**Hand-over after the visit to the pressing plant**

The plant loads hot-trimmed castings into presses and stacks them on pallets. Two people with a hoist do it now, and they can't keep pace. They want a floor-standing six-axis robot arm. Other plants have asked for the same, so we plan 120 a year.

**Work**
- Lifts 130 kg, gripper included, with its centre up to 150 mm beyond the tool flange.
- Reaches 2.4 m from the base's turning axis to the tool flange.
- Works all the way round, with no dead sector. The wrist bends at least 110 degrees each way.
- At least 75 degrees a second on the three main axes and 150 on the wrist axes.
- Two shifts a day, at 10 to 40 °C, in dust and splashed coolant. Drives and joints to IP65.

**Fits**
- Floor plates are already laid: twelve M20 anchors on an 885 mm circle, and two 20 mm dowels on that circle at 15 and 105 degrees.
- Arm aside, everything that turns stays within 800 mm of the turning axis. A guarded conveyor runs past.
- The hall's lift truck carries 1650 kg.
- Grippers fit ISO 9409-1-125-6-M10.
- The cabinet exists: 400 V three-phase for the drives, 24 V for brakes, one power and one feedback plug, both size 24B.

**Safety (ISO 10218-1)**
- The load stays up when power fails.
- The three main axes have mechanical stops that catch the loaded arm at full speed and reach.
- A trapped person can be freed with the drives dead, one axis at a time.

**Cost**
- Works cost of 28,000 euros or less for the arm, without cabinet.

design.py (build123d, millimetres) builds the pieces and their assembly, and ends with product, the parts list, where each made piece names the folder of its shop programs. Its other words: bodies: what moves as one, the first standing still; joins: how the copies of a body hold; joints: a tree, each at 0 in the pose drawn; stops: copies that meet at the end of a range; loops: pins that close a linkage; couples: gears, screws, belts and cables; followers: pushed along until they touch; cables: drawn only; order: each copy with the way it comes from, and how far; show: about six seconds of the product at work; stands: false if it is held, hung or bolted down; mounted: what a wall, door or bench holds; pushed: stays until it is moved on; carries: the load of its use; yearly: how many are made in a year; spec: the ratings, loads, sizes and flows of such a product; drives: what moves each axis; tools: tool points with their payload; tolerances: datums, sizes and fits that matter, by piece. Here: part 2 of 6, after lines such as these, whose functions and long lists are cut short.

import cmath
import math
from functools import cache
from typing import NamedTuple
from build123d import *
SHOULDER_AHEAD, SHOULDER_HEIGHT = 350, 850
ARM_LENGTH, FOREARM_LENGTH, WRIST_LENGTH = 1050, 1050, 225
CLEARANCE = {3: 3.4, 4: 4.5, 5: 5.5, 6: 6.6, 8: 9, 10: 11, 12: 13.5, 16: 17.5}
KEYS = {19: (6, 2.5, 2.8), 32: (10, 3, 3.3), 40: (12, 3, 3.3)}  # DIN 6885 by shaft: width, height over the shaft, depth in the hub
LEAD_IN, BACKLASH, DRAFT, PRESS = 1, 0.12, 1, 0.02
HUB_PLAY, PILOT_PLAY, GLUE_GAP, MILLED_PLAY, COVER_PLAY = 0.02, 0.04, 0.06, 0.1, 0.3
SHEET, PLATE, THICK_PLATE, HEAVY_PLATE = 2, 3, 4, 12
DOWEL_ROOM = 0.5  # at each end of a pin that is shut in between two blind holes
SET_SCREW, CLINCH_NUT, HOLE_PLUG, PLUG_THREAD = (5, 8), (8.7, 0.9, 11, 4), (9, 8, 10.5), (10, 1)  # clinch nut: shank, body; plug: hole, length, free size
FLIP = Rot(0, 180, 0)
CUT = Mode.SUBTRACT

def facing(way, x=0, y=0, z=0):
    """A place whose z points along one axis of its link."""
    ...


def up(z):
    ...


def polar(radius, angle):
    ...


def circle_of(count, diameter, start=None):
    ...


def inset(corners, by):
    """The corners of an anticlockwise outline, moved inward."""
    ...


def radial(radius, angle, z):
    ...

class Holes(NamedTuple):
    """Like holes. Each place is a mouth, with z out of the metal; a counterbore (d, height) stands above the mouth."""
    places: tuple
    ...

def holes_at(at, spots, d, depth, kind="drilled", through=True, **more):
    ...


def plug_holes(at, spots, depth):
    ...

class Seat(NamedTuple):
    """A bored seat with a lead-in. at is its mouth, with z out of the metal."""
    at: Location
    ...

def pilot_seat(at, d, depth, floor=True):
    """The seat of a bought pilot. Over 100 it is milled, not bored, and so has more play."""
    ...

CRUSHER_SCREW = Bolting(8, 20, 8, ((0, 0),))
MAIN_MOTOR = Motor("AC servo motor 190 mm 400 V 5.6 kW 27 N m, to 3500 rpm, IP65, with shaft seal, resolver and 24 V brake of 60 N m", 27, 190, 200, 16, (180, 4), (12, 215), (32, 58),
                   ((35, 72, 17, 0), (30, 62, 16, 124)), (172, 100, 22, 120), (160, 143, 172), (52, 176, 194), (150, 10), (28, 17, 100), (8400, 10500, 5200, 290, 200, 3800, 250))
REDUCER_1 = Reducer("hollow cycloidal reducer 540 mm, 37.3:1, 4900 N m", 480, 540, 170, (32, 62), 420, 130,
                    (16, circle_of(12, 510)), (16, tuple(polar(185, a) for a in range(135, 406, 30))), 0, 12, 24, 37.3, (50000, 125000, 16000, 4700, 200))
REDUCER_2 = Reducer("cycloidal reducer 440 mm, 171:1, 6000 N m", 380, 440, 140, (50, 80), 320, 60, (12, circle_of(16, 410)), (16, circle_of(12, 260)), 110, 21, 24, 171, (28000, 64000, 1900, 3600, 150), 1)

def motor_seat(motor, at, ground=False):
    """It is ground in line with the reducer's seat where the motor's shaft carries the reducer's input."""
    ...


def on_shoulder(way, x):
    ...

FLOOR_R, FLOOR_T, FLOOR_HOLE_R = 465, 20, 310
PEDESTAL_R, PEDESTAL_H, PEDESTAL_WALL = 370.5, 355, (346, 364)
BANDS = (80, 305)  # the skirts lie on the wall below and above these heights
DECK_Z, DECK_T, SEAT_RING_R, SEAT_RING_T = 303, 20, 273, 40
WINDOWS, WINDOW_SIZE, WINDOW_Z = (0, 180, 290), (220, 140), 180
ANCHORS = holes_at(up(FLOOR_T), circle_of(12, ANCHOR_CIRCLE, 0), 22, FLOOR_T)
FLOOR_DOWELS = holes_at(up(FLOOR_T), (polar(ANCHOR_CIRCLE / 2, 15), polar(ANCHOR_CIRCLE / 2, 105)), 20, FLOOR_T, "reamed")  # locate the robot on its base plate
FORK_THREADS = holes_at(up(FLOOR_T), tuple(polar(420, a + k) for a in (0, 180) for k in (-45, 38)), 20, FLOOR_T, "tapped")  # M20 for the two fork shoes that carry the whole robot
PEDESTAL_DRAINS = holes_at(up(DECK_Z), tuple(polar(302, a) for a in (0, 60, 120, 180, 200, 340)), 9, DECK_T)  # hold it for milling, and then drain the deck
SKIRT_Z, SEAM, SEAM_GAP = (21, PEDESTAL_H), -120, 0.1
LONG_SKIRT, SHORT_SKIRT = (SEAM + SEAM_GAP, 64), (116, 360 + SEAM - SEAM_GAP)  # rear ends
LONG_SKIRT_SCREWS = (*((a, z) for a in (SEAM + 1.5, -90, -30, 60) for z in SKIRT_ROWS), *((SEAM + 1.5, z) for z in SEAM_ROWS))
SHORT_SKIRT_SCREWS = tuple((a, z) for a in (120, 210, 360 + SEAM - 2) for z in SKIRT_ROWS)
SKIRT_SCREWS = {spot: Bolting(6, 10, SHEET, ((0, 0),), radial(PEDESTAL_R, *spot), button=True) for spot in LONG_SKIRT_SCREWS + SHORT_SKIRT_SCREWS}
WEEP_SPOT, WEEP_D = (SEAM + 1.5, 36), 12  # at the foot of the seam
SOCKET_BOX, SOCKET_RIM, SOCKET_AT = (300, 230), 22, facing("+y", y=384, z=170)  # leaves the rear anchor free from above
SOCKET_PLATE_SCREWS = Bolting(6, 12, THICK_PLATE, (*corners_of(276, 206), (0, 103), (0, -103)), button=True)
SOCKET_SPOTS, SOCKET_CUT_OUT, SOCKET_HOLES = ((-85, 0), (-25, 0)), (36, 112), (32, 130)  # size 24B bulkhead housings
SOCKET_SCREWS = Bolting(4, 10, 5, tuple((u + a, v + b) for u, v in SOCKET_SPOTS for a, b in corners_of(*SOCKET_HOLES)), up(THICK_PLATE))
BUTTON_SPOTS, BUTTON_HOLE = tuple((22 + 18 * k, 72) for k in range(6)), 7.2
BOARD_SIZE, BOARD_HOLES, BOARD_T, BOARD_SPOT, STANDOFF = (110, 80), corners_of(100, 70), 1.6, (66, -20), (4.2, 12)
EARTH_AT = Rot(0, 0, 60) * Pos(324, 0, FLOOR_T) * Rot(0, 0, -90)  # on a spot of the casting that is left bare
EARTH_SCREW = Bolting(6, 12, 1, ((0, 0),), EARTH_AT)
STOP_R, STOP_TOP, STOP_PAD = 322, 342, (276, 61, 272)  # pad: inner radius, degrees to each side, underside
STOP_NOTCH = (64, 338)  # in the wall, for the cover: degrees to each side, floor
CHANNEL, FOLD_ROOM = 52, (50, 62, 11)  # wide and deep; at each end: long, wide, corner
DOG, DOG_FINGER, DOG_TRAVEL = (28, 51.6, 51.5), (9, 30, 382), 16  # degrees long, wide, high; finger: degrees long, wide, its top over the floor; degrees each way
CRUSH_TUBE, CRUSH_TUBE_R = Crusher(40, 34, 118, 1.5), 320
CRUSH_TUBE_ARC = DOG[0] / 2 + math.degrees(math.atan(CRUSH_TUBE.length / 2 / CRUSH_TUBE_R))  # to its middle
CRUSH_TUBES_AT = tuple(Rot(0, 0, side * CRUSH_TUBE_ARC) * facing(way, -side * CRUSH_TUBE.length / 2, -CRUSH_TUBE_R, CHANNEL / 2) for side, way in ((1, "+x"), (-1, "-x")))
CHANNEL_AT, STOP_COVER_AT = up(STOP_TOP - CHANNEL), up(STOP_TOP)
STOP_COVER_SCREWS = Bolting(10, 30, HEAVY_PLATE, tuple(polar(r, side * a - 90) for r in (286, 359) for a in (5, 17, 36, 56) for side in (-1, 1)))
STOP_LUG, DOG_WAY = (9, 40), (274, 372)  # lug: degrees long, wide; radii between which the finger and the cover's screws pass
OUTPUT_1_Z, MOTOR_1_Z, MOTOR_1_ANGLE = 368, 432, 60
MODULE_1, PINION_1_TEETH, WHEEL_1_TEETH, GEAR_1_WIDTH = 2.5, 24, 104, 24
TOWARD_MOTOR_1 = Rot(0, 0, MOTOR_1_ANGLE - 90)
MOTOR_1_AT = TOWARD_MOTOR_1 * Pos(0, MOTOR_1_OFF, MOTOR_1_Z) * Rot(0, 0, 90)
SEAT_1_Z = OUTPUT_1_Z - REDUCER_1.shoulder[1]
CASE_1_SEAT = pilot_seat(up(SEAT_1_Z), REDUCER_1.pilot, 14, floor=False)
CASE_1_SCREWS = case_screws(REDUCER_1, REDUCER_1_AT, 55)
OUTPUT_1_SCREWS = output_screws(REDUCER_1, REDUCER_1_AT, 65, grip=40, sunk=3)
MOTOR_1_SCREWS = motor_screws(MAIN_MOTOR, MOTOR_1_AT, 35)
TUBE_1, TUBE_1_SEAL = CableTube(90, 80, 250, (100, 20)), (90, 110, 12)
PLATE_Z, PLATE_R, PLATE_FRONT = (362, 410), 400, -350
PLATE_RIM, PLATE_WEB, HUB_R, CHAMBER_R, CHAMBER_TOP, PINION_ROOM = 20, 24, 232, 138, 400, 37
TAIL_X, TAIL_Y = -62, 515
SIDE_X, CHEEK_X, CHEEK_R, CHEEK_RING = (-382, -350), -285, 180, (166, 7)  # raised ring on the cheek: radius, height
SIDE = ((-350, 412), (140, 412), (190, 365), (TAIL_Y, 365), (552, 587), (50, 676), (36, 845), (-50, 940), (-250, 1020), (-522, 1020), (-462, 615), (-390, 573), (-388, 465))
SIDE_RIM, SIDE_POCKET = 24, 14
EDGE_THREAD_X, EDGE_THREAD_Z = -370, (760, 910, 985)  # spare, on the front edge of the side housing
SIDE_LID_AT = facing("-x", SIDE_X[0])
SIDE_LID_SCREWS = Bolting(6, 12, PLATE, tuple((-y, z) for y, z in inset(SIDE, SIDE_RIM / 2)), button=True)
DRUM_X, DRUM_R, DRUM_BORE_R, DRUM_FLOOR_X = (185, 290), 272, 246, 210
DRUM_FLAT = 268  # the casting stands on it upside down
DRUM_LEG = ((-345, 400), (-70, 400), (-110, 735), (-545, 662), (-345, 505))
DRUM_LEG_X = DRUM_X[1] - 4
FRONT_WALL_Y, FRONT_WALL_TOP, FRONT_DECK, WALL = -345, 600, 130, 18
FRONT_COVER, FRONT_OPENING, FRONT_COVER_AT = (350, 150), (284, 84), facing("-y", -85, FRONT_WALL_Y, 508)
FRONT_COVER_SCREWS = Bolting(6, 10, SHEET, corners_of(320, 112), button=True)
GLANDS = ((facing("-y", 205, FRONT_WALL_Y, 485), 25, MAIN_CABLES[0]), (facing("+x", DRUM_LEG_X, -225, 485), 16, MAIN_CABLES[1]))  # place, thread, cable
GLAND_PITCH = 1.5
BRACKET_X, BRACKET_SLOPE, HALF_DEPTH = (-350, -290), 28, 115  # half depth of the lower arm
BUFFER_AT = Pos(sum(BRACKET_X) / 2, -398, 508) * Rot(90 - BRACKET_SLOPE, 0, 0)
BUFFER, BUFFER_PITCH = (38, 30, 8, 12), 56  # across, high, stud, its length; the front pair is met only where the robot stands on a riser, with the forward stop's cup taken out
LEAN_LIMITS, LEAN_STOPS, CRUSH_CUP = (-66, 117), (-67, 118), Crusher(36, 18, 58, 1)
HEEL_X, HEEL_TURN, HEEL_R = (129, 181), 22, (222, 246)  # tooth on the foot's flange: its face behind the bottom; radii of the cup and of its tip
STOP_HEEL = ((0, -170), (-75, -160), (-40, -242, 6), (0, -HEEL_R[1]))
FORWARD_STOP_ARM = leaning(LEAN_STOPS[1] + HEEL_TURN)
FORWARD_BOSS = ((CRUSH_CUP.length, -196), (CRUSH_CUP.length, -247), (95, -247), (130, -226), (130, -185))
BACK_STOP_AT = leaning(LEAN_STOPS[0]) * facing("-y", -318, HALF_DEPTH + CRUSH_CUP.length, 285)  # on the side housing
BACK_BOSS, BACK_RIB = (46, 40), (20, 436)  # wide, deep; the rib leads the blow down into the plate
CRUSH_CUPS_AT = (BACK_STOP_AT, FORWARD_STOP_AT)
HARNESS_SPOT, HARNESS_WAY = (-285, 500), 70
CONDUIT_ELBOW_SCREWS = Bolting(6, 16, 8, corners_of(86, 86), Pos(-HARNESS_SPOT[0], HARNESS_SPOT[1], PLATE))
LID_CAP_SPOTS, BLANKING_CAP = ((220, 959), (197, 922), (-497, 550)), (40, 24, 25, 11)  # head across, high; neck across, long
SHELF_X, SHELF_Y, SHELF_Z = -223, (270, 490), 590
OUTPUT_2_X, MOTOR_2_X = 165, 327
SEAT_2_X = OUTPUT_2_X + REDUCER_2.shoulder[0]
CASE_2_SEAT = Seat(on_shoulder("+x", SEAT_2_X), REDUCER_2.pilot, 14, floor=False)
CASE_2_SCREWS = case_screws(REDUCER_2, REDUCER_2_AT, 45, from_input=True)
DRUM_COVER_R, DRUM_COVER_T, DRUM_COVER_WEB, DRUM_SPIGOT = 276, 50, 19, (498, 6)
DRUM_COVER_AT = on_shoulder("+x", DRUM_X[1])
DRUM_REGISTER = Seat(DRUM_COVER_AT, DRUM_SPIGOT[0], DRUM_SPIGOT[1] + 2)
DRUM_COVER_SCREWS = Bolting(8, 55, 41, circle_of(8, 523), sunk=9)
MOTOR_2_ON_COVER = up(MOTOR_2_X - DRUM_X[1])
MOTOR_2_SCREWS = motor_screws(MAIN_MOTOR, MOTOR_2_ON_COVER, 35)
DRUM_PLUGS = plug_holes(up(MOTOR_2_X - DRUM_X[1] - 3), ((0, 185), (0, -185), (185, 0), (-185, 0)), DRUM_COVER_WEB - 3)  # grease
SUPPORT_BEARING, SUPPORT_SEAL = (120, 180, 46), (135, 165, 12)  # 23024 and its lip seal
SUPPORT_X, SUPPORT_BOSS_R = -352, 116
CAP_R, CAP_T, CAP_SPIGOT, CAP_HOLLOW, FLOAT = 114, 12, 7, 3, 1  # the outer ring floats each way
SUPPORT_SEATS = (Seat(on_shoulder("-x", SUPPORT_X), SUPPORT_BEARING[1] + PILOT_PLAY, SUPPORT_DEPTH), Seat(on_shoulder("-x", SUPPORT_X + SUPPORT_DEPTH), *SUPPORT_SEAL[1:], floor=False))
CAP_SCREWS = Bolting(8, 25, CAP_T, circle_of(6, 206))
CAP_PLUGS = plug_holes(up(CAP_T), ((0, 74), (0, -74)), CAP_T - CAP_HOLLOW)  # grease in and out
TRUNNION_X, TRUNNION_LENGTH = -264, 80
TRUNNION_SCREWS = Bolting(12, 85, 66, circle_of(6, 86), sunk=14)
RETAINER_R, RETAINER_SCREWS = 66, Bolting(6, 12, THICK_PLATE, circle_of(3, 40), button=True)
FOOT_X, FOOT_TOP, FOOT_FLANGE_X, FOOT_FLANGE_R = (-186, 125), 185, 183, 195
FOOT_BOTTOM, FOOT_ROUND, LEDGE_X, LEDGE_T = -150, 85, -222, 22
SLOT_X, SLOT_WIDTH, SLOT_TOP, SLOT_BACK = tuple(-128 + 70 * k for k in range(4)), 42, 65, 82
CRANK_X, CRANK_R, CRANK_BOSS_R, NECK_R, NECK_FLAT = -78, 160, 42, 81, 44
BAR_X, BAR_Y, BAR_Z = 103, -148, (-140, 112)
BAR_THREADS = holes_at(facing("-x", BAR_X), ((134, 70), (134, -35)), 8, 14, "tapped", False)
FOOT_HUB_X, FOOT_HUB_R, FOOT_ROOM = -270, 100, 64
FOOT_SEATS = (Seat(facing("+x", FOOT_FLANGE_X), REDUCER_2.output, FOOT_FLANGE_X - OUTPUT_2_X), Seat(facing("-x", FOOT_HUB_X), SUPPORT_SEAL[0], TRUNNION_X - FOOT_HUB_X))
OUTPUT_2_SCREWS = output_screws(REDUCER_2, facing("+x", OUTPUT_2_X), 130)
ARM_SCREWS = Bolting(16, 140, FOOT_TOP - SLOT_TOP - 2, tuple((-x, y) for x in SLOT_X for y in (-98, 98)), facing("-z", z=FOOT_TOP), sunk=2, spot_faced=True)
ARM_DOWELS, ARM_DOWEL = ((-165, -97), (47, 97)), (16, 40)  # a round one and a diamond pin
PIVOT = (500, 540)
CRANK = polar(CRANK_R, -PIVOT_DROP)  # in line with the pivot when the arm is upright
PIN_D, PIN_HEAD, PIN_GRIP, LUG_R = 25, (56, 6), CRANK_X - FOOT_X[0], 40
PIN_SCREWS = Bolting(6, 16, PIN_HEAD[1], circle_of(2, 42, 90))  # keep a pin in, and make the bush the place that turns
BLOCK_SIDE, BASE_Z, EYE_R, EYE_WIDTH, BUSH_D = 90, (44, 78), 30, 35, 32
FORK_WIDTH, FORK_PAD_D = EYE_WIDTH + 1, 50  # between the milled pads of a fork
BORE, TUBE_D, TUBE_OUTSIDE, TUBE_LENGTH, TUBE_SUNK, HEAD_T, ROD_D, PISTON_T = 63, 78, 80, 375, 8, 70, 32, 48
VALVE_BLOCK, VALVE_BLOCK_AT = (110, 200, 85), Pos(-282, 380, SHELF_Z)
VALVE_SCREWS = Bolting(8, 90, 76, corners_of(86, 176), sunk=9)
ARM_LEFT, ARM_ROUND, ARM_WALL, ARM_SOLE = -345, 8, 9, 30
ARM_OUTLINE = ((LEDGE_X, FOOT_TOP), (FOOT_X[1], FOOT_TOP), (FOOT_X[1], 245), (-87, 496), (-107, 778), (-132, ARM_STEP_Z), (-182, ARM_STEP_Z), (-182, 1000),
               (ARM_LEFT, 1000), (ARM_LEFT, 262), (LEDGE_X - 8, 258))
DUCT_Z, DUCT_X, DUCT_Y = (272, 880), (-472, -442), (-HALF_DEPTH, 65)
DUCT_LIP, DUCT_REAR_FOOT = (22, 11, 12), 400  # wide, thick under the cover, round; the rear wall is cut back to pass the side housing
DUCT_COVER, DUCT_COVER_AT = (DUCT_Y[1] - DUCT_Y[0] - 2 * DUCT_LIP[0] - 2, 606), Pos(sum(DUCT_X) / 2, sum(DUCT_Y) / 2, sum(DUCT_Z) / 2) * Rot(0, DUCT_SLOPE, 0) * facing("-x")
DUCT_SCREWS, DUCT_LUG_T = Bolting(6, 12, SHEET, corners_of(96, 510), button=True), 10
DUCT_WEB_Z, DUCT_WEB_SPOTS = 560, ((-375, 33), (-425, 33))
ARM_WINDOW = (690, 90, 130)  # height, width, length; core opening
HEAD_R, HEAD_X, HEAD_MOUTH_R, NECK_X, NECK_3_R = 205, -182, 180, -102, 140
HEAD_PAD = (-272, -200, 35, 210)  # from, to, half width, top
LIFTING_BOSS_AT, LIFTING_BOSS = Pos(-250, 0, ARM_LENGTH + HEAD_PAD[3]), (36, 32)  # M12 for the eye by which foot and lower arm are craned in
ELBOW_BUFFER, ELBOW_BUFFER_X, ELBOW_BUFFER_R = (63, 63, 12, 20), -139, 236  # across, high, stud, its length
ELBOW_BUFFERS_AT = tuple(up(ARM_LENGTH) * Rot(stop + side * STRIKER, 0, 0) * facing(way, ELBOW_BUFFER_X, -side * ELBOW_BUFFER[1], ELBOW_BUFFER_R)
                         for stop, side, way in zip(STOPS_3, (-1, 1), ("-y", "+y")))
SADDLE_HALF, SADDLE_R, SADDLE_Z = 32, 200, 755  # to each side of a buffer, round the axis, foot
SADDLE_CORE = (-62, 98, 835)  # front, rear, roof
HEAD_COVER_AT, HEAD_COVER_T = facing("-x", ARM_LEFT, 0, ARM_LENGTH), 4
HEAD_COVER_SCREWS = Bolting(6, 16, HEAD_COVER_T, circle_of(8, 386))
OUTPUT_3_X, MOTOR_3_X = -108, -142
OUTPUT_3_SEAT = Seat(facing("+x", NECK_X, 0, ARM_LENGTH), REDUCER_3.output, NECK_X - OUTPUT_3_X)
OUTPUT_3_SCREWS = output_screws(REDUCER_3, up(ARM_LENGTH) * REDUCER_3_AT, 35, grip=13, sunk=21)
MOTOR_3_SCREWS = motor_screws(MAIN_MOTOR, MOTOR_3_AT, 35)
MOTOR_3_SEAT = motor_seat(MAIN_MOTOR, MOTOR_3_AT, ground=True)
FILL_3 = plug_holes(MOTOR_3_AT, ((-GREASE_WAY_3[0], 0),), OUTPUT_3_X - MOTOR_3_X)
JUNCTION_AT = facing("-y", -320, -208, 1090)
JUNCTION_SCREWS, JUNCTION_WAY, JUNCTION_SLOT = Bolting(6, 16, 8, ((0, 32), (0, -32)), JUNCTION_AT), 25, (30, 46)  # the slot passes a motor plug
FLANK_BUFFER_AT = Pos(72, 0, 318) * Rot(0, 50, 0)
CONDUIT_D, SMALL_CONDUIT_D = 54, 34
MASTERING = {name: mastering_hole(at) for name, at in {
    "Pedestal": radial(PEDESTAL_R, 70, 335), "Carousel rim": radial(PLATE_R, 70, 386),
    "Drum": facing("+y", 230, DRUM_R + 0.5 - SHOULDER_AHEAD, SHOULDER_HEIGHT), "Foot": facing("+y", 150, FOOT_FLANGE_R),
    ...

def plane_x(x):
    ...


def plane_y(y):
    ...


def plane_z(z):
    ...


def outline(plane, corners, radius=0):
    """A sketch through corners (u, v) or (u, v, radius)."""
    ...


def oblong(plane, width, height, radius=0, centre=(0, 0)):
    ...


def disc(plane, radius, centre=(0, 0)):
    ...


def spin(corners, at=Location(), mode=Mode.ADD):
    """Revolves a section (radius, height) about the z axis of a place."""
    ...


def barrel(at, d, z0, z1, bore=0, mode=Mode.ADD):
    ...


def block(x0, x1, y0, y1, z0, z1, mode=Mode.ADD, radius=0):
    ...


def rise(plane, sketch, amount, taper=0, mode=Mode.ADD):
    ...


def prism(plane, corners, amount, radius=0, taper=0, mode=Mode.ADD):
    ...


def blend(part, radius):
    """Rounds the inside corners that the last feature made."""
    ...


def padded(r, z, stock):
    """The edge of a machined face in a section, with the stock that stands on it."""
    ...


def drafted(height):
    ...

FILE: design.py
def bore(*seats, stock=0):
    for seat in seats:
        r, lead, depth = seat.d / 2 - stock, seat.lead_in * (not stock), seat.depth - stock * (1 if seat.floor else -1)
        if depth > 0:
            spin([(0, stock), (r + lead, stock), *([(r, -lead)] if lead else []), (r, -depth), (0, -depth)], seat.at, CUT)


def hole_tool(holes):
    r, over = holes.d / 2, 1 if holes.through else 0
    top = holes.counterbore[1] + 0.5 if holes.counterbore else 0.5
    mouth = [(holes.counterbore[0] / 2, top), (holes.counterbore[0] / 2, 0), (r, 0)] if holes.counterbore else [(r, top)]
    point = [(holes.core / 2, -holes.depth), (holes.core / 2, -holes.drill_depth)] if holes.drill_depth > holes.depth else []
    with BuildPart() as tool:
        spin([(0, top), *mouth, (r, -holes.depth - over), *point, (0, -holes.drill_depth - over)])
    return tool.part


def drill(*patterns):
    for holes in patterns:
        tool = hole_tool(holes)
        add([tool.moved(at) for at in holes.places], mode=CUT)


def gear_outline(plane, module, teeth):
    """Involute teeth of 20 degrees, the first on the plane's x axis."""
    pitch, angle = module * teeth / 2, math.radians(20)
    base, tip, root = pitch * math.cos(angle), pitch + module, pitch - 1.25 * module

    def half(r):
        roll = math.acos(min(base / r, 1))
        return math.degrees((math.pi * module / 2 - BACKLASH) / (2 * pitch) + math.tan(angle) - angle - math.tan(roll) + roll)

    radii = [root + (tip - root) * k / 6 for k in range(7)]
    edges = []
    for k in range(teeth):
        a, step = 360 * k / teeth, 360 / teeth
        rising, falling = [polar(r, a - half(r)) for r in radii], [polar(r, a + half(r)) for r in reversed(radii)]
        edges += [Edge.make_spline([Vector(p) for p in rising]), Edge.make_three_point_arc(rising[-1], polar(tip, a), falling[0]),
                  Edge.make_spline([Vector(p) for p in falling]), Edge.make_three_point_arc(falling[-1], polar(root, a + step / 2), polar(root, a + step - half(root)))]
    return plane * Face(Wire(edges))


def keyed_bore(shaft, z0, z1):
    width, _, depth = KEYS[shaft]
    barrel(Location(), shaft + HUB_PLAY, z0, z1, mode=CUT)
    block(-width / 2, width / 2, 0, shaft / 2 + depth, z0, z1, CUT)


def set_screw_hole(hub, shaft, z):
    """Opposite the keyway."""
    return holes_at(facing("-y", y=-hub / 2, z=z), ((0, 0),), SET_SCREW[0], (hub - shaft) / 2, "tapped")


def abreast(sizes, gap=0.4):
    """Each of two cables that lie side by side, with its distance from their common line."""
    return (sizes[0], (sizes[1] + gap) / 2), (sizes[1], -(sizes[0] + gap) / 2)


# ================================================================ Pedestal
# A casting's function, given "stock", returns it as poured: thicker on the machined faces, and without drilled holes.
PEDESTAL_SIDE_HOLES = (*(screw.threads for screw in SKIRT_SCREWS.values()), SOCKET_PLATE_SCREWS.on(SOCKET_AT).threads, MASTERING["Pedestal"],
                       Holes((radial(PEDESTAL_R, *WEEP_SPOT),), WEEP_D, PEDESTAL_R - PEDESTAL_WALL[0] + 1))
EARTH_THREAD = holes_at(EARTH_AT * up(-FLOOR_T) * FLIP, ((0, 0),), EARTH_SCREW.size, FLOOR_T, "tapped")


def stop_sector(z, inside, outside, half):
    """Part of a ring about axis 1, "half" degrees to each side of the front."""
    with BuildSketch(plane_z(z)) as plan:
        Polygon((0, 0), *(polar(2 * outside, angle - 90) for angle in (-half, 0, half)), align=None)
        Circle(outside, mode=Mode.INTERSECT)
        Circle(inside, mode=CUT)
    return plan.sketch


def stop_band(z, half, width):
    return stop_sector(z, STOP_R - width / 2, STOP_R + width / 2, half)


def dog_channel(stock=0):
    """It ends square to each crush tube, in a room for the tube's folds."""
    (length, width, corner), end = FOLD_ROOM, DOG_TRAVEL + CRUSH_TUBE_ARC
    with BuildSketch(Plane(CHANNEL_AT * up(stock))) as plan:
        add(stop_band(0, end + 5, CHANNEL - 2 * stock))
        with Locations(*(Rot(0, 0, side * end) * Pos(side * (CRUSH_TUBE.length - length) / 2, -CRUSH_TUBE_R) for side in (-1, 1))):
            RectangleRounded(length - 2 * stock, width - 2 * stock, corner - stock)
    return plan.sketch


@cache
def make_pedestal(stock=0):
    inner, outer = PEDESTAL_WALL
    seat_r, deck = REDUCER_1.pilot / 2 + 2, DECK_Z - DECK_T
    with BuildPart() as part:
        spin([(FLOOR_HOLE_R, -stock), (FLOOR_R - drafted(FLOOR_T + stock), -stock), (FLOOR_R, FLOOR_T), (PEDESTAL_R, FLOOR_T), (PEDESTAL_R, BANDS[0]), (outer, BANDS[0] + 12),
              (outer, BANDS[1] - 12), (PEDESTAL_R, BANDS[1]), (PEDESTAL_R, PEDESTAL_H), (inner, PEDESTAL_H), (inner, DECK_Z, 8), (SEAT_RING_R + 3, DECK_Z), *padded(SEAT_RING_R, SEAT_1_Z, stock),
              (CASE_1_SEAT.d / 2 - 5, SEAT_1_Z + stock), (CASE_1_SEAT.d / 2 - 5, SEAT_1_Z - CASE_1_SEAT.depth), (seat_r, SEAT_1_Z - CASE_1_SEAT.depth), (seat_r, SEAT_1_Z - SEAT_RING_T),
              (SEAT_RING_R - 6, SEAT_1_Z - SEAT_RING_T), (SEAT_RING_R + 10, deck, 12), (inner, deck, 12), (inner, FLOOR_T, 8), (FLOOR_HOLE_R, FLOOR_T)])
        with BuildSketch(plane_z(BANDS[0])):  # rib under the skirts' seam
            Circle(PEDESTAL_R)
            Circle(inner, mode=CUT)
            with Locations(Rot(0, 0, SEAM) * Pos(PEDESTAL_R, 0)):
                Rectangle(80, 44, mode=Mode.INTERSECT)
        extrude(amount=BANDS[1] - BANDS[0])
        blend(part, 6)
        for angle in WINDOWS:
            window = Plane(radial(PEDESTAL_R + 10, angle, WINDOW_Z))
            rise(window, oblong(window, *WINDOW_SIZE, 40), -70, mode=CUT)
        socket = Plane(SOCKET_AT)
        with BuildPart():
            rise(socket, oblong(socket, *SOCKET_BOX, 14), -130)
            barrel(Location(), 2 * inner + 4, 0, PEDESTAL_H, mode=CUT)
        blend(part, 6)
        rise(socket, oblong(socket, *(side - 2 * SOCKET_RIM for side in SOCKET_BOX), 8), -130, mode=CUT)
        extrude(stop_sector(STOP_NOTCH[1], STOP_R, FLOOR_R, STOP_NOTCH[0]), PEDESTAL_H, dir=(0, 0, 1), mode=CUT)
        extrude(stop_sector(STOP_PAD[2], STOP_PAD[0], PEDESTAL_R, STOP_PAD[1]), STOP_TOP + stock - STOP_PAD[2], dir=(0, 0, 1))
        extrude(stop_sector(STOP_PAD[2], SEAT_RING_R - 6, STOP_R, STOP_PAD[1]), SEAT_1_Z + stock - STOP_PAD[2], dir=(0, 0, 1))
        extrude(dog_channel(stock), CHANNEL, dir=(0, 0, 1), mode=CUT)
        bore(CASE_1_SEAT, stock=stock)
        if not stock:
            drill(ANCHORS, FLOOR_DOWELS, FORK_THREADS, PEDESTAL_DRAINS, EARTH_THREAD, CASE_1_SCREWS.threads, STOP_COVER_SCREWS.on(STOP_COVER_AT).threads, *PEDESTAL_SIDE_HOLES)
    return part.part


def skirt(angles, screws, weeps=()):
    with BuildPart() as part:
        with BuildSketch(Plane.XZ.rotated((0, 0, angles[0]))):
            with Locations((PEDESTAL_R, SKIRT_Z[0])):
                Rectangle(SHEET, SKIRT_Z[1] - SKIRT_Z[0], align=Align.MIN)
        revolve(axis=Axis.Z, revolution_arc=angles[1] - angles[0])
        drill(*(SKIRT_SCREWS[spot].clearance for spot in screws), *(Holes((radial(PEDESTAL_R + SHEET, *spot),), WEEP_D, SHEET) for spot in weeps))
    return part.part


@cache
def make_long_skirt():
    return skirt(LONG_SKIRT, LONG_SKIRT_SCREWS, (WEEP_SPOT,))


@cache
def make_short_skirt():
    return skirt(SHORT_SKIRT, SHORT_SKIRT_SCREWS)


FINGER_H = DOG_FINGER[2] - CHANNEL_AT.position.Z
DOG_THREADS = tuple(CRUSHER_SCREW.on(at).threads for at in CRUSH_TUBES_AT)


def dog_plans():
    with BuildSketch() as body:
        add(stop_band(0, CRUSH_TUBE_ARC, DOG[1]))
        with Locations(*(Rot(0, 0, side * CRUSH_TUBE_ARC) * Pos(0, -CRUSH_TUBE_R) for side in (-1, 1))):
            Rectangle(CRUSH_TUBE.length, 2 * CHANNEL, mode=CUT)
        fillet(body.vertices(), 2)
    with BuildSketch() as finger:
        add(stop_band(0, DOG_FINGER[0] / 2, DOG_FINGER[1]))
        fillet(finger.vertices(), 2)
    return body.sketch, finger.sketch


@cache
def make_stop_dog():
    with BuildPart() as part:
        body, finger = dog_plans()
        rise(Plane.XY, body, DOG[2])
        rise(Plane.XY, finger, FINGER_H)
        drill(*DOG_THREADS)
    return part.part


def crusher_section(crusher):
    """From the screw's hole, along the outside and back through the bore; the floor's underside is z = 0."""
    r, hole, floor, edge = crusher.outside / 2, CLEARANCE[CRUSHER_SCREW.size] / 2, CRUSHER_SCREW.grip, LEAD_IN / 2
    return [(hole, 0), (r - edge, 0), (r, edge), (r, crusher.length - crusher.tip), (r - crusher.tip, crusher.length), (crusher.bore / 2, crusher.length), (crusher.bore / 2, floor), (hole, floor)]


@cache
def make_crush_tube():
    with BuildPart() as part:
        spin(crusher_section(CRUSH_TUBE))
    return part.part


@cache
def make_stop_cover(drilled=True):
    with BuildPart() as part:
        with BuildSketch() as plan:
            add(stop_sector(0, STOP_PAD[0], PEDESTAL_R - 1, STOP_PAD[1]))
            add(stop_band(0, CRUSH_TUBE_ARC + DOG_TRAVEL - DOG_FINGER[0] / 2, DOG_FINGER[1] + 2), mode=CUT)
            fillet(plan.vertices(), 5)
        extrude(amount=HEAVY_PLATE)
        if drilled:
            drill(STOP_COVER_SCREWS.clearance)
    return part.part


STANDOFF_SPOTS = tuple((BOARD_SPOT[0] + u, BOARD_SPOT[1] + v) for u, v in BOARD_HOLES)
SOCKET_PLATE_HOLES = (SOCKET_SCREWS.threads_through(THICK_PLATE), holes_at(up(THICK_PLATE), STANDOFF_SPOTS, STANDOFF[0], THICK_PLATE))


@cache
def make_socket_plate(drilled=True):
    with BuildPart() as part:
        with BuildSketch():
            RectangleRounded(*SOCKET_BOX, 14)
            with Locations(*SOCKET_SPOTS):
                RectangleRounded(*SOCKET_CUT_OUT, 2, mode=CUT)
            with Locations(*BUTTON_SPOTS):
                Circle(BUTTON_HOLE / 2, mode=CUT)
        extrude(amount=THICK_PLATE)
        drill(SOCKET_PLATE_SCREWS.clearance, *(SOCKET_PLATE_HOLES if drilled else ()))
    return part.part


@cache
def make_brake_board():
    with BuildPart() as part:
        with BuildSketch():
            Rectangle(*BOARD_SIZE)
            with Locations(*BOARD_HOLES):
                Circle(3.2 / 2, mode=CUT)
        extrude(amount=BOARD_T)
    return part.part


def tube_section(tube):
    """From the thin end, along the outside and back through the bore; the head's end is z = 0."""
    r, hole, head, end, edge = tube.outside / 2, tube.bore / 2, (tube.head[0] - GLUE_GAP) / 2, -tube.length, LEAD_IN / 2
    return [(r - edge, end), (r, end + edge), (r, -tube.head[1]), (head - edge, -tube.head[1]), (head, edge - tube.head[1]), (head, -edge), (head - edge, 0),
            (hole + edge, 0), (hole, -edge), (hole, end + edge), (hole + edge, end)]


@cache
def make_axis_1_cable_tube():
    with BuildPart() as part:
        spin(tube_section(TUBE_1))
    return part.part


def hub_hole(width, shaft, hub):
    return set_screw_hole(hub[0], shaft, width + hub[1] / 2)


def spur_gear(module, teeth, width, shaft, hub):
    """A gear that slides on its shaft, and is held by a key and a set screw; the keyway lies under a tooth."""
    length = width + hub[1]
    with BuildPart() as part:
        extrude(gear_outline(Plane.XY.rotated((0, 0, 90)), module, teeth), width, dir=(0, 0, 1))
        barrel(Location(), hub[0], width, length)
        keyed_bore(shaft, 0, length)
        for at in (up(length), FLIP):
            bore(Seat(at, shaft + HUB_PLAY, 1, lead_in=0.5))
        drill(hub_hole(width, shaft, hub))
    return part.part


PINION_1_HUB, PINION_4_HUB = (50, 20), (36, 12)


@cache
def make_axis_1_pinion():
    return spur_gear(MODULE_1, PINION_1_TEETH, GEAR_1_WIDTH, MAIN_MOTOR.shaft[0], PINION_1_HUB)


# ================================================================ Carousel
OUTPUT_1_SEAT = pilot_seat(facing("-z", z=PLATE_Z[0]), REDUCER_1.output, OUTPUT_1_Z - PLATE_Z[0])
CAROUSEL_TOP_SEATS = (motor_seat(MAIN_MOTOR, MOTOR_1_AT), Seat(up(MOTOR_1_Z), *TUBE_1.head),
                      Seat(up(MOTOR_1_Z - TUBE_1.head[1]), TUBE_1.outside + 2, MOTOR_1_Z - TUBE_1.head[1] - CHAMBER_TOP, floor=False, lead_in=0))
CAROUSEL_CLAMPS = holes_at(up(PLATE_Z[1]), ((340, 110), (-250, 190), (200, 290), (-240, -150), (330, -150), (-60, 340)), HOLE_PLUG[0], PLATE_WEB)  # plugged after milling
BUFFER_THREADS = holes_at(BUFFER_AT, ((0, BUFFER_PITCH / 2), (0, -BUFFER_PITCH / 2)), BUFFER[2], BUFFER[3] + 2, "tapped", False)
STOP_THREADS = tuple(CRUSHER_SCREW.on(at).threads for at in CRUSH_CUPS_AT)
PIVOT_HOLE = holes_at(facing("+x", CRANK_X, *PIVOT), ((0, 0),), PIN_D, PIN_GRIP, "reamed")
CHAMBER_PLUGS = plug_holes(up(MOTOR_1_Z) * TOWARD_MOTOR_1, ((105, -30), (-105, -30)), MOTOR_1_Z - CHAMBER_TOP)  # grease
CAROUSEL_EYES = holes_at(up(PLATE_Z[1]), ((-215, -190), (150, -195), (70, 350)), 16, PLATE_WEB, "tapped")  # M16 for the eyes by which it is craned on
FRONT_EDGE = Vector(0, *SIDE[9]) - Vector(0, *SIDE[10])
EDGE_THREADS = Holes(tuple(Location(Plane(origin=Vector(EDGE_THREAD_X, *SIDE[10]) + FRONT_EDGE * ((z - SIDE[10][1]) / FRONT_EDGE.Z), z_dir=Vector(1, 0, 0).cross(FRONT_EDGE))) for z in EDGE_THREAD_Z), 6, 10, "tapped", False)
SIDE_CLAMPS = holes_at(facing("-x", SIDE_X[0] + SIDE_POCKET), ((-240, 470), (-240, 580), (-175, 470), (-150, 600), (-60, 470), (-10, 560), (30, 470), (60, 600), (60, 700), (40, 860)), 9, SIDE_X[1] - SIDE_X[0] - SIDE_POCKET)  # hold it for milling
CAROUSEL_JIG_HOLES = (SIDE_LID_SCREWS.on(SIDE_LID_AT).threads, FRONT_COVER_SCREWS.on(FRONT_COVER_AT).threads, BUFFER_THREADS, PIVOT_HOLE, PIN_SCREWS.on(PIVOT_HOLE.places[0]).threads,
                      *(Holes((at,), size, WALL, "tapped", fine=GLAND_PITCH) for at, size, _ in GLANDS), VALVE_SCREWS.on(VALVE_BLOCK_AT).threads_through(WALL),
                      *STOP_THREADS, CAROUSEL_EYES, EDGE_THREADS, MASTERING["Carousel rim"], MASTERING["Drum"])


def fork_pads(centre, stock):
    for side in (-1, 1):
        barrel(facing("+x", SLOT_X[0], *centre), FORK_PAD_D, *sorted((side * (FORK_WIDTH / 2 - stock), side * SLOT_WIDTH / 2)))


def carousel_plan(z, less=0):
    with BuildSketch(plane_z(z)) as plan:
        Circle(PLATE_R - less)
        add(outline(Plane.XY, inset(((SIDE_X[0], PLATE_FRONT), (DRUM_X[1], PLATE_FRONT), (DRUM_X[1], 0), (TAIL_X, 0), (TAIL_X, TAIL_Y), (SIDE_X[0], TAIL_Y)), less)))
    return plan.sketch

@cache
def make_carousel(stock=0):
    axis = (-SHOULDER_AHEAD, SHOULDER_HEIGHT)
    right, left = on_shoulder("+x", 0), on_shoulder("-x", 0)
    with BuildPart() as part:
        # plate with its rim, hub and gear chamber
        extrude(carousel_plan(PLATE_Z[0]), PLATE_Z[1] - PLATE_Z[0], dir=(0, 0, 1))
        extrude(carousel_plan(PLATE_Z[0], PLATE_RIM), PLATE_Z[1] - PLATE_Z[0] - PLATE_WEB, dir=(0, 0, 1), mode=CUT)
        fillet(part.edges().group_by(Axis.Z)[2], 6)
        spin([(0, PLATE_Z[0] - stock), (HUB_R, PLATE_Z[0] - stock), (HUB_R + 10, PLATE_Z[1]), (CHAMBER_R + 26, PLATE_Z[1]), *padded(CHAMBER_R + 8, MOTOR_1_Z, stock), (0, MOTOR_1_Z + stock)])
        blend(part, 6)
        pad = Plane(MOTOR_1_AT * up(stock))
        rise(pad, oblong(pad, MAIN_MOTOR.side + 4, MAIN_MOTOR.side + 4, 20), PLATE_Z[1] - MOTOR_1_Z - stock - 1)
        blend(part, 3)
        barrel(Location(), 2 * CHAMBER_R, PLATE_Z[0] - stock, CHAMBER_TOP, mode=CUT)
        barrel(MOTOR_1_AT, 2 * PINION_ROOM, PLATE_Z[0] - MOTOR_1_Z - stock, stock, mode=CUT)
        # left cheek and side housing
        cheek = ((PLATE_FRONT, PLATE_Z[1]), (-150, PLATE_Z[1]), (axis[0] + CHEEK_R - 2, axis[1]), (axis[0] - CHEEK_R + 8, axis[1] - 50), (-385, 600))
        with BuildSketch(plane_x(SIDE_X[1])):
            Polygon(*cheek, align=None)
            with Locations(axis):
                Circle(CHEEK_R)
        extrude(amount=CHEEK_X - SIDE_X[1])
        spin([(0, 0), (CHEEK_RING[0], 0), (CHEEK_RING[0], CHEEK_RING[1], 3), (0, CHEEK_RING[1])], left * up(-SIDE_X[1]))
        prism(plane_x(SIDE_X[1]), SIDE, SIDE_X[0] - SIDE_X[1], 12, taper=DRAFT)
        block(*SIDE_X, PLATE_FRONT, 200, PLATE_Z[1] - 1, SIDE[0][1] + 1)
        prism(plane_x(SIDE_X[0]), inset(SIDE, SIDE_RIM), SIDE_POCKET, 8, mode=CUT)
        fillet(part.edges().filter_by_position(Axis.X, SIDE_X[0] + SIDE_POCKET - 1, SIDE_X[0] + SIDE_POCKET + 1).filter_by(Plane.YZ), 5)
        prism(plane_x(SIDE_X[0] + SIDE_POCKET), ((-325, 440), (-175, 440), (-195, 760), (-420, 760), (-355, 590)), CHEEK_X - WALL - SIDE_X[0] - SIDE_POCKET, 20, mode=CUT)
        barrel(left, 2 * (CHEEK_R - 40), -CHEEK_X + WALL, -SIDE_X[0] - SIDE_POCKET, mode=CUT)
        barrel(left, 2 * SUPPORT_BOSS_R, -CHEEK_X, -SUPPORT_X + stock)
        blend(part, 6)
        barrel(facing("-x", CHEEK_X, *HARNESS_SPOT), HARNESS_WAY, 0, WALL, mode=CUT)
        # drum on its hollow leg
        spin([(0, DRUM_X[0]), (DRUM_R + 1, DRUM_X[0], 4), (DRUM_R - 1, DRUM_X[1] + stock), (0, DRUM_X[1] + stock)], right)
        block(DRUM_X[0], DRUM_X[1] + stock, axis[0] - 60, axis[0] + 60, axis[1] + DRUM_FLAT, axis[1] + DRUM_R + 2, CUT)
        prism(plane_x(DRUM_X[0]), DRUM_LEG, DRUM_LEG_X - DRUM_X[0])
        prism(plane_x(DRUM_X[0]), ((FRONT_WALL_Y + WALL, PLATE_Z[1]), (-90, PLATE_Z[1]), (-112, 660), (-215, 585), (FRONT_WALL_Y + WALL, 555)), DRUM_LEG_X - DRUM_X[0] - WALL, 12, mode=CUT)
        spin([(0, SEAT_2_X + stock), *padded(REDUCER_2.flange / 2 + 2, SEAT_2_X, stock)[::-1], (REDUCER_2.flange / 2 + 8, DRUM_FLOOR_X), (DRUM_BORE_R - 3, DRUM_FLOOR_X, 6),
              (DRUM_BORE_R, DRUM_X[1] + stock), (0, DRUM_X[1] + stock)], right, CUT)
        barrel(right, REDUCER_2.pilot + 6, DRUM_X[0], SEAT_2_X - CASE_2_SEAT.depth, mode=CUT)
        # front wall and buffer bracket
        prism(plane_x(CHEEK_X), ((FRONT_WALL_Y, PLATE_Z[1]), (FRONT_WALL_Y + WALL, PLATE_Z[1]), (FRONT_WALL_Y + WALL, FRONT_WALL_TOP - 24, 5), (FRONT_WALL_Y + FRONT_DECK, FRONT_WALL_TOP - 14),
                                 (FRONT_WALL_Y + FRONT_DECK, FRONT_WALL_TOP, 5), (FRONT_WALL_Y, FRONT_WALL_TOP, 10)), DRUM_X[0] - CHEEK_X)
        front = Plane(FRONT_COVER_AT)
        rise(front, oblong(front, *FRONT_OPENING, 20), -WALL, mode=CUT)
        face = [(p.Y, p.Z) for p in ((BUFFER_AT * Pos(0, v)).position for v in (80, -58))]
        prism(plane_x(BRACKET_X[0]), (face[0], (*face[1], 8), (PLATE_FRONT, PLATE_Z[0] + 12), (PLATE_FRONT + 10, PLATE_Z[1]), (PLATE_FRONT + 10, face[0][1])), BRACKET_X[1] - BRACKET_X[0])
        blend(part, 3)
        # tail: lugs of the balancer, which run on as ribs to the hub, and shelf of its valve block
        lug = ((CHAMBER_R + 12, PLATE_Z[0] + 2), (TAIL_Y, PLATE_Z[0] + 2), (TAIL_Y, PLATE_Z[1]), (PIVOT[0] + LUG_R, PIVOT[1] - 10), PIVOT, (PIVOT[0] - 25, PIVOT[1] - 28),
               (PIVOT[0] - 50, PIVOT[1] - 60), (HUB_R - 27, PLATE_Z[1] + 45), (CHAMBER_R + 12, PLATE_Z[1]))
        for x0, x1 in ((FOOT_X[0], SLOT_X[0] - SLOT_WIDTH / 2), (SLOT_X[0] + SLOT_WIDTH / 2, CRANK_X)):
            with BuildSketch(plane_x(x0)):
                Polygon(*lug, align=None)
                with Locations(PIVOT):
                    Circle(LUG_R)
            extrude(amount=x1 - x0)
        fork_pads(PIVOT, stock)
        block(SIDE_X[1], SHELF_X, *SHELF_Y, SHELF_Z - WALL, SHELF_Z + stock)
        block(SIDE_X[1], SHELF_X, VALVE_BLOCK_AT.position.Y - WALL / 2, VALVE_BLOCK_AT.position.Y + WALL / 2, PLATE_Z[1], SHELF_Z - WALL)
        # stops: the lug of axis 1 in the way of its dog, and the bosses of the axis 2 crush cups
        barrel(Location(), 2 * DOG_WAY[1], PLATE_Z[0], PLATE_Z[1] - PLATE_WEB, 2 * DOG_WAY[0], CUT)
        extrude(stop_band(PLATE_Z[0], STOP_LUG[0] / 2, STOP_LUG[1]).rotate(Axis.Z, 180), PLATE_Z[1] - PLATE_Z[0] - PLATE_WEB + 1, dir=(0, 0, 1))
        blend(part, 3)
        prism(Plane(FORWARD_STOP_ARM * facing("+x", HEEL_X[0] + 2)), FORWARD_BOSS, DRUM_X[0] - HEEL_X[0], 4)
        blend(part, 3)
        back, root = Plane(BACK_STOP_AT), SIDE_X[1] - BACK_STOP_AT.position.X - 5
        for (width, depth), edge in ((BACK_BOSS, BACK_BOSS[0] / 2), (BACK_RIB, CRUSH_CUP.outside / 2)):
            rise(back, oblong(back, edge - root, width, 4, ((edge + root) / 2, 0)), -depth)
        bore(OUTPUT_1_SEAT, *CAROUSEL_TOP_SEATS, CASE_2_SEAT, *SUPPORT_SEATS, stock=stock)
        if not stock:
            bore(DRUM_REGISTER)
            drill(OUTPUT_1_SCREWS.clearance, MOTOR_1_SCREWS.threads, CHAMBER_PLUGS, CASE_2_SCREWS.threads, DRUM_COVER_SCREWS.on(DRUM_COVER_AT).threads,
                  CAP_SCREWS.on(SUPPORT_SEATS[0].at).threads, CAROUSEL_CLAMPS, SIDE_CLAMPS, *CAROUSEL_JIG_HOLES)
    return part.part


@cache
def make_crush_cup():
    with BuildPart() as part:
        spin(crusher_section(CRUSH_CUP))
    return part.part


CLINCH_HOLES = holes_at(CONDUIT_ELBOW_SCREWS.at, CONDUIT_ELBOW_SCREWS.spots, CLINCH_NUT[0], PLATE)


@cache
def make_side_lid(drilled=True):
    with BuildPart() as part:
        prism(Plane.XY, [(-y, z) for y, z in reversed(SIDE)], PLATE, 12)
        barrel(CONDUIT_ELBOW_SCREWS.at, CONDUIT_D + 2, -PLATE, 0, mode=CUT)
        drill(SIDE_LID_SCREWS.clearance, holes_at(up(PLATE), LID_CAP_SPOTS, BLANKING_CAP[2], PLATE), *([CLINCH_HOLES] if drilled else []))
    return part.part


def flat_cover(sketch, screws):
    with BuildPart() as part:
        extrude(sketch, screws.grip, dir=(0, 0, 1))
        drill(screws.clearance)
    return part.part


@cache
def make_front_cover():
    return flat_cover(oblong(Plane.XY, *FRONT_COVER, 6), FRONT_COVER_SCREWS)


DRUM_COVER_SEATS = (motor_seat(MAIN_MOTOR, MOTOR_2_ON_COVER, ground=True), Seat(MOTOR_2_ON_COVER * up(-5), REDUCER_2.bore + 10, DRUM_COVER_WEB - 5, floor=False, lead_in=0))
MOTOR_2_BOSS_R, DRUM_COVER_PARTING = 134, 24


@cache
def make_drum_cover(stock=0):
    face, spigot = MOTOR_2_ON_COVER.position.Z, (DRUM_SPIGOT[0] - PILOT_PLAY) / 2 + stock
    lead = LEAD_IN * (not stock) + drafted(DRUM_SPIGOT[1]) * bool(stock)
    with BuildPart() as part:
        spin([(0, face + stock), (MOTOR_2_BOSS_R - stock, face + stock), (MOTOR_2_BOSS_R + 3, face - 3), (247, face - 3, 3), (250, DRUM_COVER_T, 2), (DRUM_COVER_R - drafted(DRUM_COVER_T - DRUM_COVER_PARTING), DRUM_COVER_T, 4),
              (DRUM_COVER_R, DRUM_COVER_PARTING), (DRUM_COVER_R - drafted(DRUM_COVER_PARTING + stock), -stock), (spigot, -stock), *([] if stock else [(spigot, lead - DRUM_SPIGOT[1])]), (spigot - lead, -DRUM_SPIGOT[1] - stock), (242, -DRUM_SPIGOT[1] - stock),
              (239, face - DRUM_COVER_WEB, 6), (0, face - DRUM_COVER_WEB)])
        bore(DRUM_COVER_SEATS[0], stock=stock)
        if not stock:
            bore(DRUM_COVER_SEATS[1])
            drill(DRUM_COVER_SCREWS.clearance, MOTOR_2_SCREWS.threads_through(DRUM_COVER_WEB), DRUM_PLUGS)
    return part.part


TRUNNION_SHOULDER = TRUNNION_LENGTH - SUPPORT_BEARING[2]
RETAINER_THREADS = RETAINER_SCREWS.on(up(TRUNNION_LENGTH)).threads
TRUNNION_SECTION = [(0, 0), ((SUPPORT_SEAL[0] - PILOT_PLAY) / 2 - LEAD_IN, 0), ((SUPPORT_SEAL[0] - PILOT_PLAY) / 2, LEAD_IN), ((SUPPORT_SEAL[0] - PILOT_PLAY) / 2, TRUNNION_SHOULDER),
                    (SUPPORT_BEARING[0] / 2 + 0.015, TRUNNION_SHOULDER), (SUPPORT_BEARING[0] / 2 + 0.015, TRUNNION_LENGTH - LEAD_IN), (SUPPORT_BEARING[0] / 2 - LEAD_IN, TRUNNION_LENGTH), (0, TRUNNION_LENGTH)]


@cache
def make_trunnion():
    with BuildPart() as part:
        spin(TRUNNION_SECTION)
        drill(TRUNNION_SCREWS.clearance, RETAINER_THREADS)
    return part.part


@cache
def make_retainer():
    return flat_cover(disc(Plane.XY, RETAINER_R), RETAINER_SCREWS)


CAP_SECTION = [(0, CAP_T), (0, CAP_HOLLOW), (SUPPORT_BEARING[1] / 2 - 9, CAP_HOLLOW), (SUPPORT_BEARING[1] / 2 - 9, -CAP_SPIGOT), ((SUPPORT_BEARING[1] - COVER_PLAY) / 2 - LEAD_IN, -CAP_SPIGOT),
               ((SUPPORT_BEARING[1] - COVER_PLAY) / 2, LEAD_IN - CAP_SPIGOT), ((SUPPORT_BEARING[1] - COVER_PLAY) / 2, 0), (CAP_R, 0), (CAP_R, CAP_T - LEAD_IN), (CAP_R - LEAD_IN, CAP_T)]


@cache
def make_bearing_cap():
    with BuildPart() as part:
        spin(CAP_SECTION)
        drill(CAP_SCREWS.clearance, CAP_PLUGS)
    return part.part


# ================================================================ Foot and lower arm
FOOT_DOWELS = holes_at(up(FOOT_TOP), ARM_DOWELS, ARM_DOWEL[0], ARM_DOWEL[1] / 2 + DOWEL_ROOM, "reamed", False)
CRANK_HOLE = holes_at(facing("+x", CRANK_X, *CRANK), ((0, 0),), PIN_D, PIN_GRIP, "reamed")
CRANK_THREADS = PIN_SCREWS.on(CRANK_HOLE.places[0]).threads
FOOT_CLAMPS = holes_at(facing("+x", FOOT_FLANGE_X), tuple(polar(178, a) for a in (15, 40, 165, 205)), 9, FOOT_FLANGE_X - FOOT_X[1])  # hold it for milling


@cache
def make_foot(stock=0):
    gap = (SLOT_X[0] - SLOT_WIDTH / 2, SLOT_X[0] + SLOT_WIDTH / 2)
    top = FOOT_TOP + stock
    with BuildPart() as part:
        prism(plane_x(FOOT_X[0]), ((-HALF_DEPTH, FOOT_BOTTOM, FOOT_ROUND), (HALF_DEPTH, FOOT_BOTTOM, FOOT_ROUND), (HALF_DEPTH, top), (-HALF_DEPTH, top)), FOOT_X[1] - FOOT_X[0])
        block(LEDGE_X, FOOT_X[0], -HALF_DEPTH, HALF_DEPTH, FOOT_TOP - LEDGE_T, top)
        for x in SLOT_X:
            for side in (-1, 1):
                block(x - SLOT_WIDTH / 2, x + SLOT_WIDTH / 2, *sorted((side * SLOT_BACK, side * (HALF_DEPTH + 10))), FOOT_BOTTOM, SLOT_TOP, CUT, 4)
        block(*gap, -HALF_DEPTH, HALF_DEPTH, FOOT_BOTTOM, 0, CUT)
        barrel(facing("+x"), 2 * NECK_R, *gap)
        block(*gap, -HALF_DEPTH, HALF_DEPTH, FOOT_BOTTOM, -NECK_FLAT, CUT)  # clears the balancer's rod up to the stops
        for x0, x1 in ((FOOT_X[0], gap[0]), (gap[1], CRANK_X - 1)):  # the two left ribs run on as the balancer's crank
            with BuildSketch(plane_x(x0)):
                add(outline(Plane.XY, ((-HALF_DEPTH, -40), (-HALF_DEPTH, -105, 20), (-15, -225, 60), (CRANK[0] + 32, CRANK[1] - 27), CRANK, (CRANK[0] + 24, CRANK[1] + 34), (HALF_DEPTH - 5, 40))))
                with Locations(CRANK):
                    Circle(CRANK_BOSS_R)
            extrude(amount=x1 - x0)
        fork_pads(CRANK, stock)
        barrel(facing("+x", 0, *CRANK), 2 * CRANK_BOSS_R - 10, CRANK_X - 1, CRANK_X)
        prism(plane_x(BAR_X), ((BAR_Y, BAR_Z[0], 6), (-50, BAR_Z[0]), (-50, BAR_Z[1] + 12), (-HALF_DEPTH, BAR_Z[1] + 12), (BAR_Y, BAR_Z[1], 6)), FOOT_X[1] - BAR_X)
        spin([(0, FOOT_X[1]), (FOOT_FLANGE_R, FOOT_X[1], 4), (FOOT_FLANGE_R - drafted(58), FOOT_FLANGE_X), (0, FOOT_FLANGE_X)], facing("+x"))
        prism(Plane(Rot(HEEL_TURN, 0, 0) * facing("+x", HEEL_X[0])), STOP_HEEL, HEEL_X[1] - HEEL_X[0])
        spin([(0, -FOOT_X[0]), (FOOT_HUB_R + 8, -FOOT_X[0]), (FOOT_HUB_R, -FOOT_X[0] + 8), (FOOT_HUB_R - drafted(76), stock - FOOT_HUB_X), (0, stock - FOOT_HUB_X)], facing("-x"))
        # hollow; the wall at its right end shuts the bore of the reducer, and so the grease room of axis 2
        spin([(0, FOOT_HUB_X - stock), (28, FOOT_HUB_X - stock), (28, TRUNNION_X + 30), (FOOT_ROOM, TRUNNION_X + 30, 10), (FOOT_ROOM, gap[0] - WALL, 6), (28, gap[0] - WALL),
              (28, gap[1] + WALL), (FOOT_ROOM, gap[1] + WALL, 6), (FOOT_ROOM, FOOT_X[1] - 10), (100, FOOT_X[1] + 10), (100, OUTPUT_2_X - WALL, 4), (0, OUTPUT_2_X - WALL)], facing("+x"), CUT)
        block(FOOT_X[0] + WALL, FOOT_X[1] - WALL, -FOOT_ROOM + 1, FOOT_ROOM - 1, 0, top, CUT, 16)
        block(CRANK_X + 8, FOOT_X[1] - WALL, -FOOT_ROOM + 1, FOOT_ROOM - 1, FOOT_BOTTOM + 22, 0, CUT, 16)
        bore(*FOOT_SEATS, stock=stock)
        if not stock:
            drill(OUTPUT_2_SCREWS.threads, TRUNNION_SCREWS.on(facing("-x", TRUNNION_X)).threads, ARM_SCREWS.clearance, FOOT_DOWELS, CRANK_HOLE, CRANK_THREADS, FOOT_CLAMPS,
                  BAR_THREADS, MASTERING["Foot"])
    return part.part


ARM_DOWEL_HOLES = holes_at(facing("-z", z=FOOT_TOP), [(-x, y) for x, y in ARM_DOWELS], ARM_DOWEL[0], ARM_DOWEL[1] / 2 + DOWEL_ROOM, "reamed", False)
DUCT_TIES = holes_at(up(DUCT_WEB_Z + 6), DUCT_WEB_SPOTS, 9, 12)  # for the conduit's ties
FLANK_SPOTS = ((-35, 525), (35, 525), (-35, 600), (35, 600))
ARM_CLAMPS = (holes_at(facing("-x", ARM_LEFT), FLANK_SPOTS, HOLE_PLUG[0], 270),
              holes_at(facing("+x", HEAD_X, 0, ARM_LENGTH), circle_of(6, 344), 9, 14))  # hold it for milling; those in the flank are plugged
BACK_STOP_PAD = (ARM_LEFT - 10, -290, 62, HALF_DEPTH + 10, 240, 315)  # fills the corner that meets the crush cup
FRONT_PLUG_HOLES = holes_at(facing("-y", y=-HALF_DEPTH), ((-119, 329), (20, 297)), HOLE_PLUG[0], ARM_WALL)  # plugged and painted over
ELBOW_BUFFER_THREADS = Holes(ELBOW_BUFFERS_AT, ELBOW_BUFFER[2], ELBOW_BUFFER[3] + 3, "tapped", False)
FLANK_BUFFER_THREAD = holes_at(FLANK_BUFFER_AT, ((0, 0),), BUFFER[2], BUFFER[3] + 2, "tapped", False)
ARM_JIG_HOLES = (DUCT_SCREWS.on(DUCT_COVER_AT).threads_through(DUCT_LUG_T), JUNCTION_SCREWS.threads, FLANK_BUFFER_THREAD, FILL_3, MASTERING["Lower arm"],
                 Holes((LIFTING_BOSS_AT,), 12, 22, "tapped", False), ELBOW_BUFFER_THREADS, FRONT_PLUG_HOLES)


@cache
def make_lower_arm(stock=0):
    head = facing("+x", z=ARM_LENGTH)
    left, room = ARM_LEFT - stock, HALF_DEPTH - ARM_WALL
    inside = inset(ARM_OUTLINE, ARM_WALL + 2)
    with BuildPart() as part:
        # box section, drafted to both sides of its middle
        extrude(outline(plane_y(0), ARM_OUTLINE), HALF_DEPTH, both=True, taper=DRAFT)
        flank = part.edges().filter_by_position(Axis.Z, ARM_OUTLINE[2][1] + 10, ARM_OUTLINE[4][1] - 10).filter_by_position(Axis.X, HEAD_X, FOOT_X[1])
        fillet(flank.filter_by(lambda edge: abs(edge.center().Y) > HALF_DEPTH - 1), ARM_ROUND)
        block(LEDGE_X, FOOT_X[1], -HALF_DEPTH, HALF_DEPTH, FOOT_TOP - stock, FOOT_TOP + ARM_SOLE)
        # cable duct
        lip = [(DUCT_X[k] + x, DUCT_Z[k]) for k, x in ((1, DUCT_LIP[1]), (1, -SHEET), (0, -SHEET), (0, DUCT_LIP[1]))]
        for y, way, foot in ((DUCT_Y[0], -1, ARM_OUTLINE[-2][1] + 2), (DUCT_Y[1], 1, DUCT_REAR_FOOT)):
            with BuildPart() as wall:
                prism(plane_y(y), lip, way * DUCT_LIP[0])
                fillet(wall.faces().sort_by(Axis.Y)[0 if way < 0 else -1].edges().sort_by(Axis.X)[1], DUCT_LIP[2])
                prism(plane_y(y), (lip[0], lip[3], (ARM_LEFT + 4, foot), (ARM_LEFT + 4, DUCT_Z[1])), way * ARM_WALL)
        blend(part, 6)
        barrel(head, 2 * HEAD_R + 8, DUCT_X[0], ARM_LEFT + 1, mode=CUT)
        cover = Plane(DUCT_COVER_AT)
        for u, v in DUCT_SCREWS.spots:
            rise(cover, oblong(cover, 42, 20, 4, (u + math.copysign(9, u), v)), -DUCT_LUG_T)
        block(DUCT_X[1] + 2, ARM_LEFT + 4, 15, DUCT_Y[1] - ARM_WALL, DUCT_WEB_Z - 6, DUCT_WEB_Z + 6)
        # head and its neck
        spin([(0, left), (HEAD_R, left), (HEAD_R, HEAD_X - 4, 5), (NECK_3_R + 26, HEAD_X - 2), (NECK_3_R + 10, MOTOR_3_X + 8), (NECK_3_R, NECK_X - 10), (NECK_3_R, NECK_X + stock), (0, NECK_X + stock)], head)
        pad = plane_z(ARM_LENGTH + HEAD_PAD[3])
        rise(pad, oblong(pad, HEAD_PAD[1] - HEAD_PAD[0], 2 * HEAD_PAD[2], 6, (sum(HEAD_PAD[:2]) / 2, 0)), -14)
        blend(part, 6)
        pad = Plane(JUNCTION_AT)
        rise(pad, oblong(pad, 40, 88, 6), -22)
        blend(part, 3)
        barrel(FLANK_BUFFER_AT, BUFFER[0] + 4, -26, 0)
        # saddle of the axis 3 buffers
        rear, front = ([(p.Y, p.Z) for p in ((at * Pos(0, v)).position for v in (SADDLE_HALF, -SADDLE_HALF))] for at in ELBOW_BUFFERS_AT)
        with BuildSketch(plane_x(HEAD_X - 6)):
            add(outline(Plane.XY, ((room, SADDLE_Z), *rear, *front[::-1], (-room, SADDLE_Z)), 3))
            with Locations((0, ARM_LENGTH)):
                Circle(SADDLE_R, mode=CUT)
        extrude(amount=NECK_X - HEAD_X + 6)
        # hollow
        with BuildPart(mode=CUT):
            extrude(outline(plane_y(0), ((inside[0][0], FOOT_TOP + ARM_SOLE), (inside[1][0], FOOT_TOP + ARM_SOLE), *inside[2:])), room, both=True)
            block(HEAD_X - 30, NECK_X - 11, *SADDLE_CORE[:2], SADDLE_Z + 8, SADDLE_CORE[2], radius=10)
            barrel(head, 2 * HEAD_R - 2, left, 0, mode=CUT)
            block(*BACK_STOP_PAD, mode=CUT, radius=8)
            barrel(FLANK_BUFFER_AT, BUFFER[0] + 4, -26, 0, mode=CUT)
        block(FOOT_X[0] + WALL, FOOT_X[1] - WALL - 10, -FOOT_ROOM, FOOT_ROOM, FOOT_TOP - stock, FOOT_TOP + ARM_SOLE, CUT, 16)
        spin([(0, left), (HEAD_MOUTH_R, left), (HEAD_MOUTH_R, ARM_LEFT + 22), (HEAD_R - 10, ARM_LEFT + 34), (HEAD_R - 10, HEAD_X - 14, 8), (NECK_3_R + 18, HEAD_X - 11), (NECK_3_R, MOTOR_3_X - 4),
              (NECK_3_R - 2, MOTOR_3_X + 3), (NECK_3_R - 14, MOTOR_3_X + 3), *padded(NECK_3_R - 16, MOTOR_3_X, -stock), (40, MOTOR_3_X - stock), (40, NECK_X + stock), (0, NECK_X + stock)], head, CUT)
        block(ARM_LEFT + 36, HEAD_X - 18, -70, 70, ARM_LENGTH - HEAD_R - 10, ARM_LENGTH - HEAD_R + 40, CUT, 20)
        barrel(LIFTING_BOSS_AT, LIFTING_BOSS[0], -LIFTING_BOSS[1], -10)
        rise(Plane(JUNCTION_AT), oblong(Plane(JUNCTION_AT), *JUNCTION_SLOT, 10), -40, mode=CUT)
        window = plane_x(ARM_LEFT - 1)
        rise(window, oblong(window, *ARM_WINDOW[1:], 30, (0, ARM_WINDOW[0])), 14, mode=CUT)
        bore(OUTPUT_3_SEAT, MOTOR_3_SEAT, stock=stock)
        if not stock:
            drill(ARM_SCREWS.threads, ARM_DOWEL_HOLES, OUTPUT_3_SCREWS.clearance, MOTOR_3_SCREWS.threads, HEAD_COVER_SCREWS.on(HEAD_COVER_AT).threads, DUCT_TIES, *ARM_CLAMPS, *ARM_JIG_HOLES)
    return part.part


@cache
def make_duct_cover():
    return flat_cover(oblong(Plane.XY, *DUCT_COVER, 4), DUCT_SCREWS)


@cache
def make_head_cover():
    return flat_cover(disc(Plane.XY, HEAD_R), HEAD_COVER_SCREWS)


# ================================================================ Balancer
BASE_SEAT, HEAD_SEAT = Seat(up(BASE_Z[1]), TUBE_D, TUBE_SUNK), Seat(FLIP, TUBE_D, TUBE_SUNK)
EYE_SEAT = Seat(facing("+x", EYE_WIDTH / 2), BUSH_D, EYE_WIDTH, floor=False)
